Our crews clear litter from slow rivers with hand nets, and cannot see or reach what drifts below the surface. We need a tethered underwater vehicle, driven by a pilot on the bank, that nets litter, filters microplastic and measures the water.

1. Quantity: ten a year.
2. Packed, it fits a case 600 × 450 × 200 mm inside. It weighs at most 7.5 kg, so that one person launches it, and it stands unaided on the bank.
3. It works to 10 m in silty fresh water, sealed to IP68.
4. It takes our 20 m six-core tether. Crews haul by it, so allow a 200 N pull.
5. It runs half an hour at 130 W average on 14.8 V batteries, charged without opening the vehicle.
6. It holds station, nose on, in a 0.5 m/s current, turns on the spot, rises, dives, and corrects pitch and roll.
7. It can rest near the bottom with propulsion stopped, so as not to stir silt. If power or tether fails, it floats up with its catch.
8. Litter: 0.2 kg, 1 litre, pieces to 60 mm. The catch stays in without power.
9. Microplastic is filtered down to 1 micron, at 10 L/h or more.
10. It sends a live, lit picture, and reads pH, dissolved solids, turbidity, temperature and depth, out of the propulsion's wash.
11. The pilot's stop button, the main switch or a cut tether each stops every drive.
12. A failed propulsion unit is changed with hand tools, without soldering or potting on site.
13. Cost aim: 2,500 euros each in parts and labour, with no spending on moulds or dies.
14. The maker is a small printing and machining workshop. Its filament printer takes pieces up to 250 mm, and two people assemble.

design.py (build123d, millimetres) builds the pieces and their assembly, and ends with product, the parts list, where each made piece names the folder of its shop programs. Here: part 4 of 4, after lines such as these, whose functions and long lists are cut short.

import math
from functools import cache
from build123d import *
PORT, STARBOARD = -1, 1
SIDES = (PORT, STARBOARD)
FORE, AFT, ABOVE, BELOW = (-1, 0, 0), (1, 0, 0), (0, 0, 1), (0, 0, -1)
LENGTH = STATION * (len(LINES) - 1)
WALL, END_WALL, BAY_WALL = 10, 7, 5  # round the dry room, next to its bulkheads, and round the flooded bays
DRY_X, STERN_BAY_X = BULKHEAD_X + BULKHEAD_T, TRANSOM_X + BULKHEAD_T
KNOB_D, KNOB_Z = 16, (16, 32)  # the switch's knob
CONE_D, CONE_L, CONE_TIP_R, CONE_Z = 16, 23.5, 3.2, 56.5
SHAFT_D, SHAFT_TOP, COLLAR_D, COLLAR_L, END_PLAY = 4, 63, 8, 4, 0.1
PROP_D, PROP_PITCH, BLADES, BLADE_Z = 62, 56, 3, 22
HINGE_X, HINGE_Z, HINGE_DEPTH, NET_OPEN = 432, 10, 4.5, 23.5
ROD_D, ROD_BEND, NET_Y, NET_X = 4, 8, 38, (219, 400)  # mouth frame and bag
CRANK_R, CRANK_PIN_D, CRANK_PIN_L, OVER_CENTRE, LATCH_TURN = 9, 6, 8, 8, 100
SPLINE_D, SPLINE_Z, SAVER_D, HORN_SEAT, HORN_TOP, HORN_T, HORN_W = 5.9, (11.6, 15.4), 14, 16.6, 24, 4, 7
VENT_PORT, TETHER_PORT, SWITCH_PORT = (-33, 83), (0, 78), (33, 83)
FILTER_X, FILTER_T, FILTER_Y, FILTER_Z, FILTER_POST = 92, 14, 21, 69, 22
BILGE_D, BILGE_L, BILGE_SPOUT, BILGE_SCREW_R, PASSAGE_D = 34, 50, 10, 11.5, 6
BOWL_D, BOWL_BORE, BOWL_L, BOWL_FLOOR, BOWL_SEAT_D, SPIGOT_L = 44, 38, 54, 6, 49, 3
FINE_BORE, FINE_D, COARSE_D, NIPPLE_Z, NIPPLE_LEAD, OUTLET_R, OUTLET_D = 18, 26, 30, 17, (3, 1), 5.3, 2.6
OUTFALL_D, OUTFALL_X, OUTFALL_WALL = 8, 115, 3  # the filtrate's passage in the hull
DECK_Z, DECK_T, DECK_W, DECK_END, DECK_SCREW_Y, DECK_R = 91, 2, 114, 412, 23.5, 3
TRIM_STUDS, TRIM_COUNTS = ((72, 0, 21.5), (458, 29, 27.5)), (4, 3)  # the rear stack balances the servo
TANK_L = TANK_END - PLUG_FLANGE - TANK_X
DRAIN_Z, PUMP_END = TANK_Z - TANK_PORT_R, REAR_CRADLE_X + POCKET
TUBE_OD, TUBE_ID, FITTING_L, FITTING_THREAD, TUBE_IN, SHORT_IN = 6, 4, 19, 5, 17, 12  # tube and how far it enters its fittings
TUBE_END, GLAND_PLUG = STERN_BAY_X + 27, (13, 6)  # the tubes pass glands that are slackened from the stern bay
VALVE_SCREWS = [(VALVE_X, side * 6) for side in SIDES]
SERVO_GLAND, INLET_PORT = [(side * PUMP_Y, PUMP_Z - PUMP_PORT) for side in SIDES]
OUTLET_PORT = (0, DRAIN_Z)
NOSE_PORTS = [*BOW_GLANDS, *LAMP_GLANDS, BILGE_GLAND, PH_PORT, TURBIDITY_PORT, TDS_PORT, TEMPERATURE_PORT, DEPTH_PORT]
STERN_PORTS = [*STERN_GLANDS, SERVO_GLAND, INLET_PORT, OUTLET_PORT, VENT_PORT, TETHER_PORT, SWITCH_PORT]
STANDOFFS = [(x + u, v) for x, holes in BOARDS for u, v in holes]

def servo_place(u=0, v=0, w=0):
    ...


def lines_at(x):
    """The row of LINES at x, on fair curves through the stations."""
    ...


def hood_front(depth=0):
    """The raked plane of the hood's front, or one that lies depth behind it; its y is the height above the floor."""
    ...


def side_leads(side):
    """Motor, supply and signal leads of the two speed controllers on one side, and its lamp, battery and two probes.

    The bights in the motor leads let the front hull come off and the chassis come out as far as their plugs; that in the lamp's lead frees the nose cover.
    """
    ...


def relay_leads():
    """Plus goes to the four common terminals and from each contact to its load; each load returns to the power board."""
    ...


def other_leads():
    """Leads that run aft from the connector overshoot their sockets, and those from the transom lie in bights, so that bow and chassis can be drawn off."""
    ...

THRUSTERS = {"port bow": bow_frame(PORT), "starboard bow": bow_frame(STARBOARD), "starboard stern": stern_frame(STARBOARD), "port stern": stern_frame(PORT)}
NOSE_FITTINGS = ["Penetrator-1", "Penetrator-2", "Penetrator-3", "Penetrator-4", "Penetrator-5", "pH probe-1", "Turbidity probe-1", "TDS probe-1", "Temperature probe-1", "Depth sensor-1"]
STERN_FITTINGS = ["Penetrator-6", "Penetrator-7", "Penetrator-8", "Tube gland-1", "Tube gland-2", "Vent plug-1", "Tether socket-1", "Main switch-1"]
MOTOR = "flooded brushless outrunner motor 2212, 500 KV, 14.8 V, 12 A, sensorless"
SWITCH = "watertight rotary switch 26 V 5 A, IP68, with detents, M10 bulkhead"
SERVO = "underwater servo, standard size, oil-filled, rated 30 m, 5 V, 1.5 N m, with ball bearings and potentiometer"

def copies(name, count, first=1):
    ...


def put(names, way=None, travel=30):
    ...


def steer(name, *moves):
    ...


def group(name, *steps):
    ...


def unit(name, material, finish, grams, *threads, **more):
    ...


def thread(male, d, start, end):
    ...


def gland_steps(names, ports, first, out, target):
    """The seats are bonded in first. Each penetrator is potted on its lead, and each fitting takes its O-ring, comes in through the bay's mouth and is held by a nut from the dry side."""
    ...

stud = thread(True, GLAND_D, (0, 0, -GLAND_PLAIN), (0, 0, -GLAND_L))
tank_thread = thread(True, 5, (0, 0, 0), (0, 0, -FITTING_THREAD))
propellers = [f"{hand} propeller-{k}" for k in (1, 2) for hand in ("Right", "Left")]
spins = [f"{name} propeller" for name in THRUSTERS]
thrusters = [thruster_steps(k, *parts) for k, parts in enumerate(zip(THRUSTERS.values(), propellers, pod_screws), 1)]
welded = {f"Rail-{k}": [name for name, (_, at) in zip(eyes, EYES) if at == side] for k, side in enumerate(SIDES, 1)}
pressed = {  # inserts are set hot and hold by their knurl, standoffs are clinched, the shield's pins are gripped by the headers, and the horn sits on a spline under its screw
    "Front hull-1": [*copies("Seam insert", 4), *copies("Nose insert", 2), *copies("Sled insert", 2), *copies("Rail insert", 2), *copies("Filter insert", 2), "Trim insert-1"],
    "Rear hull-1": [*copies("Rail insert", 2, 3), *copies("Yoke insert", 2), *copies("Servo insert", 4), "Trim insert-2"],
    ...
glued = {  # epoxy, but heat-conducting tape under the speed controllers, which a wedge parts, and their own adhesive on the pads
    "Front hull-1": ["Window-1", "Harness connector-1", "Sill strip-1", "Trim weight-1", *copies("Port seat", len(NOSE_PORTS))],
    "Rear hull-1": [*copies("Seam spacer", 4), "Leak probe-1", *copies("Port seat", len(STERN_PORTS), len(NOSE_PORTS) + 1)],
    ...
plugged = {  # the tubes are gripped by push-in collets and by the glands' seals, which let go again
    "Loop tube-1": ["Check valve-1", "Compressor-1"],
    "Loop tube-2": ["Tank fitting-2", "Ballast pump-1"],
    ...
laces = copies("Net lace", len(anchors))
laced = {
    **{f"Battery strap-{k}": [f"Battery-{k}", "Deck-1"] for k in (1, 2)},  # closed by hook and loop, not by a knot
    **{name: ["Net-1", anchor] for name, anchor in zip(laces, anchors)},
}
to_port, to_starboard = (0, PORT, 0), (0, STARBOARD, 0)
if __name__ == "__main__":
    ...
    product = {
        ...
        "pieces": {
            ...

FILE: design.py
            "Motor shaft": unit(MOTOR, "stainless steel 316", "stainless steel", 6, thread(True, 4, (0, 0, SHAFT_TOP), (0, 0, CONE_Z - 2))),
            "Motor collar": unit(MOTOR, "stainless steel 316", "stainless steel", 1.2),
            "Speed controller": unit("brushless speed controller 20 A, 4S, reversing, with signal-loss cut-out and double-sided heat-conducting tape", "FR4", "blue plastic", 8),
            "Lamp": unit("potted underwater LED lamp 12 V 3 W", "aluminium", "white plastic", 9),
            "Camera board": unit("ESP32-CAM camera board 5 V, with OV2640 on a ribbon", "FR4", "black plastic", 10),
            "Sensor board": unit("Arduino Mega 2560 board, 5 V", "FR4", "#0b7a85 plastic", 37),
            "Sensor shield": unit("prototype shield for the Mega 2560, with side-entry JST GH sockets", "FR4", "#0b7a85 plastic", 24),
            "Relay module": unit("relay module, 4 channels, 12 V coils, 10 A, with flyback diodes", "FR4", "blue plastic", 58),
            "Battery": unit("lithium polymer battery 14.8 V 2.7 Ah, with protection and balancing board, thermistor and XT60 plug", "lithium polymer", "dark blue plastic", 275),
            "Foam pad": unit("self-adhesive neoprene foam pad 125 x 28 x 2", "foam", "black foam", 1),
            "Grommet": unit("rubber grommet for a 12 mm hole, 12 x 8, 2 mm panel", "rubber", "black rubber", 0.95, flexible=True),
            **{name: unit("marine epoxy potting compound", "epoxy resin", "grey plastic", 0.4) for name in ("Motor lead potting", "Lead potting")},
            "Element seal": unit("flat sealing ring 18 x 30 x 3, 30 Shore A", "silicone", "white rubber", 1.5),
            "Battery strap": unit("hook-and-loop strap 20 x 200", "fabric", "black fabric", 4),
            "Depth sensor": unit("pressure sensor 2 bar, I2C, 3.3 V, M10 bulkhead", "aluminium", "red anodised aluminium", 12, stud),
            "pH probe": unit("pH probe with isolated transmitter, 5 V, M10 bulkhead", "PVC", "blue plastic", 22, stud),
            "Turbidity probe": unit("turbidity probe with transmitter, 5 V, M10 bulkhead", "PVC", "black plastic", 15, stud),
            "TDS probe": unit("dissolved-solids probe with isolated transmitter, 5 V, M10 bulkhead", "PVC", "white plastic", 12, stud),
            "Temperature probe": unit("DS18B20 temperature probe, 5 V, M10 bulkhead", "stainless steel 316", "stainless steel", 24, stud),
            "Leak probe": unit("sponge leak probe, 5 V", "FR4", "blue plastic", 0.5),
            "Vent plug": unit("pressure relief valve, opens at 0.3 bar, with vacuum test port, M10 bulkhead", "aluminium", "black anodised aluminium", 13, stud),
            "Tether socket": unit("watertight tether socket, 6 poles, IP68, M10 bulkhead", "stainless steel 316", "stainless steel", 32, stud),
            "Main switch": unit(SWITCH, "aluminium", "red anodised aluminium", 10, stud),
            "Main switch knob": unit(SWITCH, "aluminium", "red anodised aluminium", 9),
            "Tube gland": unit("compression gland for 6 mm, 10 bar, M10 bulkhead", "stainless steel 316", "stainless steel", 24, stud),
            "Check valve": unit("push-in check valve M5 for air, 6 mm tube, with sealing ring, 10 bar", "brass", "nickel", 11, tank_thread),
            "Tank sensor": unit("pressure sensor 0 to 10 bar, 5 V, M5, with sealing ring", "stainless steel 316", "stainless steel", 8, tank_thread),
            "Air bladder": unit("air bladder 0.4 L, welded film, with flanged neck", "TPU", "black rubber", 17),
            "Inlet strainer": unit("suction strainer, 100 micron, 6 mm push-in port", "PP", "black plastic", 2.5),
            "Tank fitting": unit("push-in fitting M5, 6 mm tube, straight, with sealing ring, 10 bar", "stainless steel 316", "stainless steel", 10, tank_thread),
            **{f"{name} tube": unit("polyurethane tube 6 x 4, 8 bar", "TPU", "blue plastic", grams, tube=TUBE_OD) for name, grams in (("Loop", 1.6), ("Inlet", 2.4), ("Drain", 0.6), ("Outlet", 1.4))},
            "Ballast pump": unit("diaphragm water pump 370, 12 V 8 W, 6 bar, with check valves and 6 mm push-in ports", "PP", "white plastic", 75),
            "Compressor": unit("diaphragm air compressor 370, 12 V 6 W, 1.5 bar, with check valve and 6 mm push-in port", "PP", "black plastic", 70),
            "Solenoid valve": unit("solenoid valve 2/2 for water, 12 V 3 W, 8 bar, open at rest, 6 mm push-in ports", "PP", "black plastic", 62,
                                   *[thread(False, 3, (0, y, DECK_Z - DRAIN_Z), (0, y, DECK_Z - DRAIN_Z - 5.5)) for _, y in VALVE_SCREWS]),
            "Bilge pump": unit("submersible bilge pump 12 V 5 W, 240 L/h, with strainer", "PP", "red plastic", 70,
                               *[thread(False, 3, (0, way * BILGE_SCREW_R, 0), (0, way * BILGE_SCREW_R, 7)) for way in SIDES]),
            "Coarse filter": unit("filter sleeve 30 x 40, 30 micron", "PP felt", "white fabric", 3),
            "Fine filter": unit("hollow-fibre filter cartridge 26 x 40, 0.1 micron", "PP", "white plastic", 10),
            "Trim weight": unit("trim weight, sheet lead 3 x 22 x 80", "lead", "dark grey paint", 60),  # snipped by hand from a bought roll
            "Servo case": unit(SERVO, "PA6-GF30", "black plastic", 58.8),
            "Servo output": unit(SERVO, "stainless steel 304", "stainless steel", 1.2, thread(False, 3, (0, 0, SPLINE_Z[1]), (0, 0, SPLINE_Z[1] - 6))),
            "Servo horn": unit("servo saver horn, one arm, gives at 0.5 N m, 25-tooth spline", "aluminium", "black anodised aluminium", 5, thread(False, 3, (CRANK_R, 0, HORN_TOP), (CRANK_R, 0, HORN_TOP - HORN_T))),
            "Latch pin": unit("spacer sleeve M3 x 8, outside 6", "stainless steel 316", "stainless steel", 1.3),
            "Sill strip": unit("self-adhesive strip of open-cell foam 5 x 5", "foam", "black foam", 0.2),
            "Net lace": unit("net twine 0.7 mm", "twine", "black fabric", 0.02),
            "Net": unit("nylon mesh net bag with a pouch 100 deep, 2 mm mesh", "mesh fabric", "black fabric", 24),  # sewn to size from bought mesh
        },
        "bodies": {
            "hull": ["Front hull-1", "Rear hull-1"],
            **{spin: [propeller, *(f"{part}-{k}" for part in ("Motor rotor", "Motor shaft", "Motor collar", "Cone", "Cone insert, thread lock")), *copies("Hub screw, thread lock", 2, 2 * k - 1)]
               for k, (spin, propeller) in enumerate(zip(spins, propellers), 1)},
            "latch": ["Servo output-1", "Servo horn-1", "Horn screw, thread lock-1", "Latch pin-1", "Latch pin screw, thread lock-1"],
            "net mouth": ["Net frame-1", "Net lever-1", "Clamp bar-1", *copies("Clamp screw, thread lock", 2)],
            "switch knob": ["Main switch knob-1", "Switch key-1"],
        },
        "joins": [[name, host, how] for pairs, how in ((pressed, "press"), (glued, "glue"), (plugged, "press"), (welded, "weld"), (laced, "tie")) for host, names in pairs.items() for name in names],

        "joints": [
            *[{"name": spin, "type": "hinge", "on": "hull", "moves": spin, "at": list(frame.from_local_coords((0, 0, BLADE_Z))), "axis": list(frame.z_dir)} for spin, frame in zip(spins, THRUSTERS.values())],
            {"name": "net latch", "type": "hinge", "on": "hull", "moves": "latch", "at": list(servo_place(w=SPLINE_Z[0]).position), "axis": list(to_starboard), "range": [0, LATCH_TURN], "lifted": True},
            {"name": "net mouth", "type": "hinge", "on": "hull", "moves": "net mouth", "at": [HINGE_X, 0, HINGE_Z], "axis": list(to_port), "range": [-0.2, NET_OPEN], "lifted": True},  # at dead centre the lip lies a little deeper in its foam
            {"name": "main switch", "type": "hinge", "on": "hull", "moves": "switch knob", "at": [STERN_BAY_X + KNOB_Z[0], *SWITCH_PORT], "axis": list(AFT), "range": [0, 90], "holds_by": ["Main switch-1", "Main switch knob-1"]},
        ],
        "stops": [{"joint": "net latch", "at": 0, "between": ["Servo horn-1", "Rear hull-1"]}, {"joint": "net mouth", "at": NET_OPEN, "between": ["Net lever-1", "Rear hull-1"]}],
        "followers": [{"joint": "net mouth", "between": ["Net lever-1", "Latch pin-1"], "toward": 1}],
        "bends": [["Sill strip-1", "Net frame-1"]],
        "slings": [["Net-1", "hull", "net mouth"]],
        "drives": [
            *[{"joint": spin, "by": [f"Motor stator-{k}", f"Motor rotor-{k}"], "rated": 0.1, "peak": 0.2, "speed": 24000} for k, spin in enumerate(spins, 1)],
            {"joint": "net latch", "by": ["Servo case-1", "Servo output-1"], "rated": 0.5, "peak": 1.5, "speed": 300},
        ],
        "tools": [{"on": "Net frame-1", "at": [sum(NET_X) / 2, NET_Y, HINGE_Z], "payload_kg": 0.2}],
        # 14.8 V, 40 A: two packs (XT60, 2.5 mm2) > a 20 A fuse each, shunt and main MOSFETs on the power board > four 20 A speed controllers (1.5 mm2 pairs, soldered on the bench, so board and controllers are changed as one set) > motors (three-core leads, bullet plugs)
        # A thruster takes 3.3 A for 10 N at its rated torque, and 10 A for 20 N at its peak; the controller reads the shunt and the packs' volts, holds the sum to 25 A and warns the pilot
        # Stop: the hull switch feeds a 15 mA loop through the tether and the stop button. A transistor holds the MOSFETs off unless the loop is under 100 ohms, so water can't close it; either one cuts every rail
        # Charging: a 16.8 V, 2 A charger takes the tether's place in its socket, and feeds both packs through a fuse and a diode, which leaves that pole dead under water
        # 12 V, 2.5 A, from the power board: two lamps, the relays' coils, and their four common terminals; compressor (1), bilge pump (2), solenoid valve (3) and ballast pump (4) return to the power board
        # The lamps return through a MOSFET on the power board that is off at rest. Only water cools them, so the Mega lights them (white wire) at the pilot's command, and only while the dissolved-solids probe is wet
        # 5 V, 3 A, from the power board: the Mega with its four probes and the leak probe, and the controller board with the camera, the tank sensor and, behind a fuse of its own, the latch servo
        # 3.3 V, 0.5 A, on the controller board: ESP32, inertial unit, RS-485 driver to the tether socket and depth sensor
        # The Mega pulses the speed controllers and works the relays; a serial lead joins it to the controller board. Motors are sensorless and have no brakes
        # Probes (3 poles each), lamps (2 each), camera (4), depth sensor (4) and bilge pump (2) pass the harness connector. The Mega's leads end in the sockets of its shield
        # On each made board, sockets with unlike pins differ in series or number of poles, so a plug latches only where it belongs; the lamps, like the packs, may change places
        # Leads of several cores are drawn as one, and their plugs are left out
        "cables": [*side_leads(PORT), *side_leads(STARBOARD), *relay_leads(), *other_leads()],
        "order": [
            put("Rear hull-1"), put("Trim insert-2", BELOW), put(copies("Yoke insert", 2), FORE, 70),
            put("Rail insert-3", to_port), put(["Rail insert-4", *copies("Servo insert", 4)], to_starboard, 15),
            put(copies("Seam spacer", 4), FORE),
            *gland_steps(STERN_FITTINGS[:2], STERN_PORTS[:2], 11, 1, lambda y, z: (0.7 * y, z)),
            *gland_steps(STERN_FITTINGS[2:], STERN_PORTS[2:], 13, 1, lambda y, z: (y, z)),
            *thrusters[2], *thrusters[3],
            put(["Servo case-1", "Servo output-1"], BELOW), put(copies("Servo screw", 4), to_starboard, 15), put("Servo horn-1", to_starboard), put("Horn screw, thread lock-1", to_starboard),
            steer("Leak probe-1", (0, 0, 25), (-210, 0, 0)),
            group("ported plug", put("Ported tank plug-1"), put("Drain pipe-1", FORE), put("Air bladder-1", FORE, TANK_L), put("Tank sensor-1", AFT), put([*copies("Tank fitting", 2), "Check valve-1"], AFT)),
            group("tank", put("Tank tube-1"), put("Tank plug-1", FORE), put("@ported plug", AFT, TANK_L)),
            group("yoke", put("Yoke-1"), put(copies("Deck insert", 2, 3), ABOVE), put(copies("Rubber pad", 2, 2), AFT)),
            group("front cradle", put("Front cradle-1"), put(copies("Deck insert", 2), ABOVE), put("Rubber pad-1", AFT)),
            group("deck", put("Deck-1"), put(copies("Standoff", len(STANDOFFS)), BELOW), put(copies("Grommet", 2), ABOVE), put(copies("Foam pad", 2), BELOW),
                  put(copies("Battery", 2), BELOW), {"put": copies("Battery strap", 2), "in_place": "wound"}),
            group(
                "chassis", put("Rear cradle-1"), put(copies("Deck insert", 2, 5), ABOVE), put(copies("Keel bar", 2), FORE), put(copies("Keel screw", 2, 3), AFT),
                put("@tank", FORE, 40), put(["Compressor-1", "Ballast pump-1"], FORE, 40), put("@yoke", FORE, 150), put("@front cradle", FORE),
                put("@deck", ABOVE, 50), put(copies("Deck screw", 6), ABOVE), put([*copies("Loop tube", 2), "Inlet tube-1", "Drain tube-1"], AFT, 60),
                put("Solenoid valve-1", AFT, 40), put(copies("Valve screw", 2), ABOVE), put("Outlet tube-1", AFT),
                put(["Sensor board-1", "Power board-1", "Relay module-1", "Controller board-1", *copies("Speed controller", 4)], ABOVE), put(copies("Board screw", len(STANDOFFS)), ABOVE),
                put("Sensor shield-1", ABOVE), put("Pack gate-1", FORE), put(copies("Keel screw", 2), FORE),
            ),
            put("@chassis", FORE, 240), put(copies("Yoke screw", 2), FORE, 150),  # the tubes are threaded through their glands with long tails, drawn taut and cut
            put(["Switch key-1", "Inlet strainer-1"], AFT, 40),
            group("camera", put("Camera sled-1"), put("Camera board-1", ABOVE)),
            group(
                "filter", put("Filter head-1"), put(["Filter insert-3", "Bilge O-ring-1", "Bowl O-ring-1", "Element seal-1"], FORE), put("Bilge pump-1", FORE), put(copies("Bilge screw", 2), AFT),
                put("Fine filter-1", FORE), put("Coarse filter-1", FORE, 60), put("Element seal-2", FORE), put("Filter bowl-1", FORE, 60), put("Bowl washer-1", FORE), put("Bowl screw-1", FORE, 70),
            ),
            group("nose cover", put("Nose cover-1"), put(copies("Lamp", 2), AFT)),
            group(
                "bow", put("Front hull-1"), put([*copies("Seam insert", 4), *copies("Sled insert", 2)], AFT, 140), put(["Trim insert-1", "Sill strip-1"], BELOW),
                put([*copies("Nose insert", 2), *copies("Filter insert", 2)], FORE, 130), put("Rail insert-1", to_port), put("Rail insert-2", to_starboard),
                put("Window-1", tuple(-hood_front().z_dir), 40),
                *gland_steps(NOSE_FITTINGS, NOSE_PORTS, 1, -1, lambda y, z: (min(max(y, -40), 40), min(max(z, 60), 86))),
                *thrusters[0], *thrusters[1],
                steer("@camera", (102, 0, 0), (0, 0, -15), (130, 0, 0)), put(copies("Sled screw", 2), AFT, 140), put("Harness connector-1", AFT),
                steer("Trim weight-1", (0, 0, 25), (130, 0, 0)),
                put("Outfall O-ring-1", FORE, 120), put("@filter", FORE, 120), put(copies("Filter screw", 2), FORE, 130), put("@nose cover", FORE, 50), put(copies("Nose screw", 2), FORE, 50),
                put("Seam gasket-1", AFT), put("Seam O-ring-1", AFT),
            ),
            put("@bow", FORE, 125), put([*copies("Seam screw", 2), *copies("Lower seam screw", 2)], AFT, 260),
            put("Latch pin-1", to_starboard), put("Latch pin screw, thread lock-1", to_starboard),
            *[group(f"rail {k}", put(f"Rail-{k}"), put(welded[f"Rail-{k}"], BELOW)) for k in (1, 2)],
            group("skids", put("Net lever-1"), put("Net frame-1", ABOVE), put("Clamp bar-1", ABOVE), put(copies("Clamp screw, thread lock", 2), ABOVE), put("@rail 1", to_port), put("@rail 2", to_starboard)),
            put("@skids", BELOW, 40),
            *[step for k, way in ((1, to_port), (2, to_starboard)) for step in (put([f"Rail washer-{k}", f"Rear rail screw-{k}"], way), put(f"Front rail screw-{k}", way))],
            {"put": ["Net-1"], "in_place": "threaded"}, {"put": laces, "in_place": "tied"},  # the bag's hems are sewn shut round the frame
            put(copies("Trim stud, thread lock", 2), BELOW), *[put(name, BELOW) for name in copies("Trim washer", sum(TRIM_COUNTS))], put(copies("Trim nut", 2), BELOW),
        ],
        "show": [
            {"move": {"main switch": 90}, "seconds": 0.5},
            {"move": {"net latch": LATCH_TURN, spins[0]: 720, spins[1]: -720}, "seconds": 1.5, "steady": True},
            {"light": True, "seconds": 0.5},
            {"move": {spins[0]: 1800, spins[1]: -1800, spins[2]: 2160, spins[3]: -2160}, "seconds": 2.5, "steady": True},
            {"move": {"net latch": 0, spins[0]: 1080, spins[1]: -1080, spins[2]: 2520, spins[3]: -2520}, "seconds": 1.5, "steady": True},
        ],
        "spec": {
            "size": [LENGTH, None, None], "grams": 7500, "depth_m": 10, "ip": 68, "volts": 14.8, "watts": 130, "run_hours": 0.5,
            "flows": [
                {"of": "water", "bar": 6, "in": [TUBE_END - 2, *INLET_PORT], "out": [TUBE_END - 2, *OUTLET_PORT], "bore": 2},  # the pump's own valves are drawn open
                {"of": "water", "bar": 0.3, "in": [FILTER_X + 2, -FILTER_Y, FILTER_Z], "out": [FILTER_X - BOWL_L / 2, FILTER_Y, FILTER_Z + (BOWL_BORE + COARSE_D) / 4], "bore": 2.5},  # on through the pores of the elements, which are drawn solid
                {"of": "water", "bar": 0.3, "in": [FILTER_X - BOWL_L / 2, FILTER_Y, FILTER_Z + OUTLET_R], "out": [OUTFALL_X, FILTER_Y, lines_at(OUTFALL_X)[7] + BAY_WALL], "bore": 2},
            ],
        },
    }
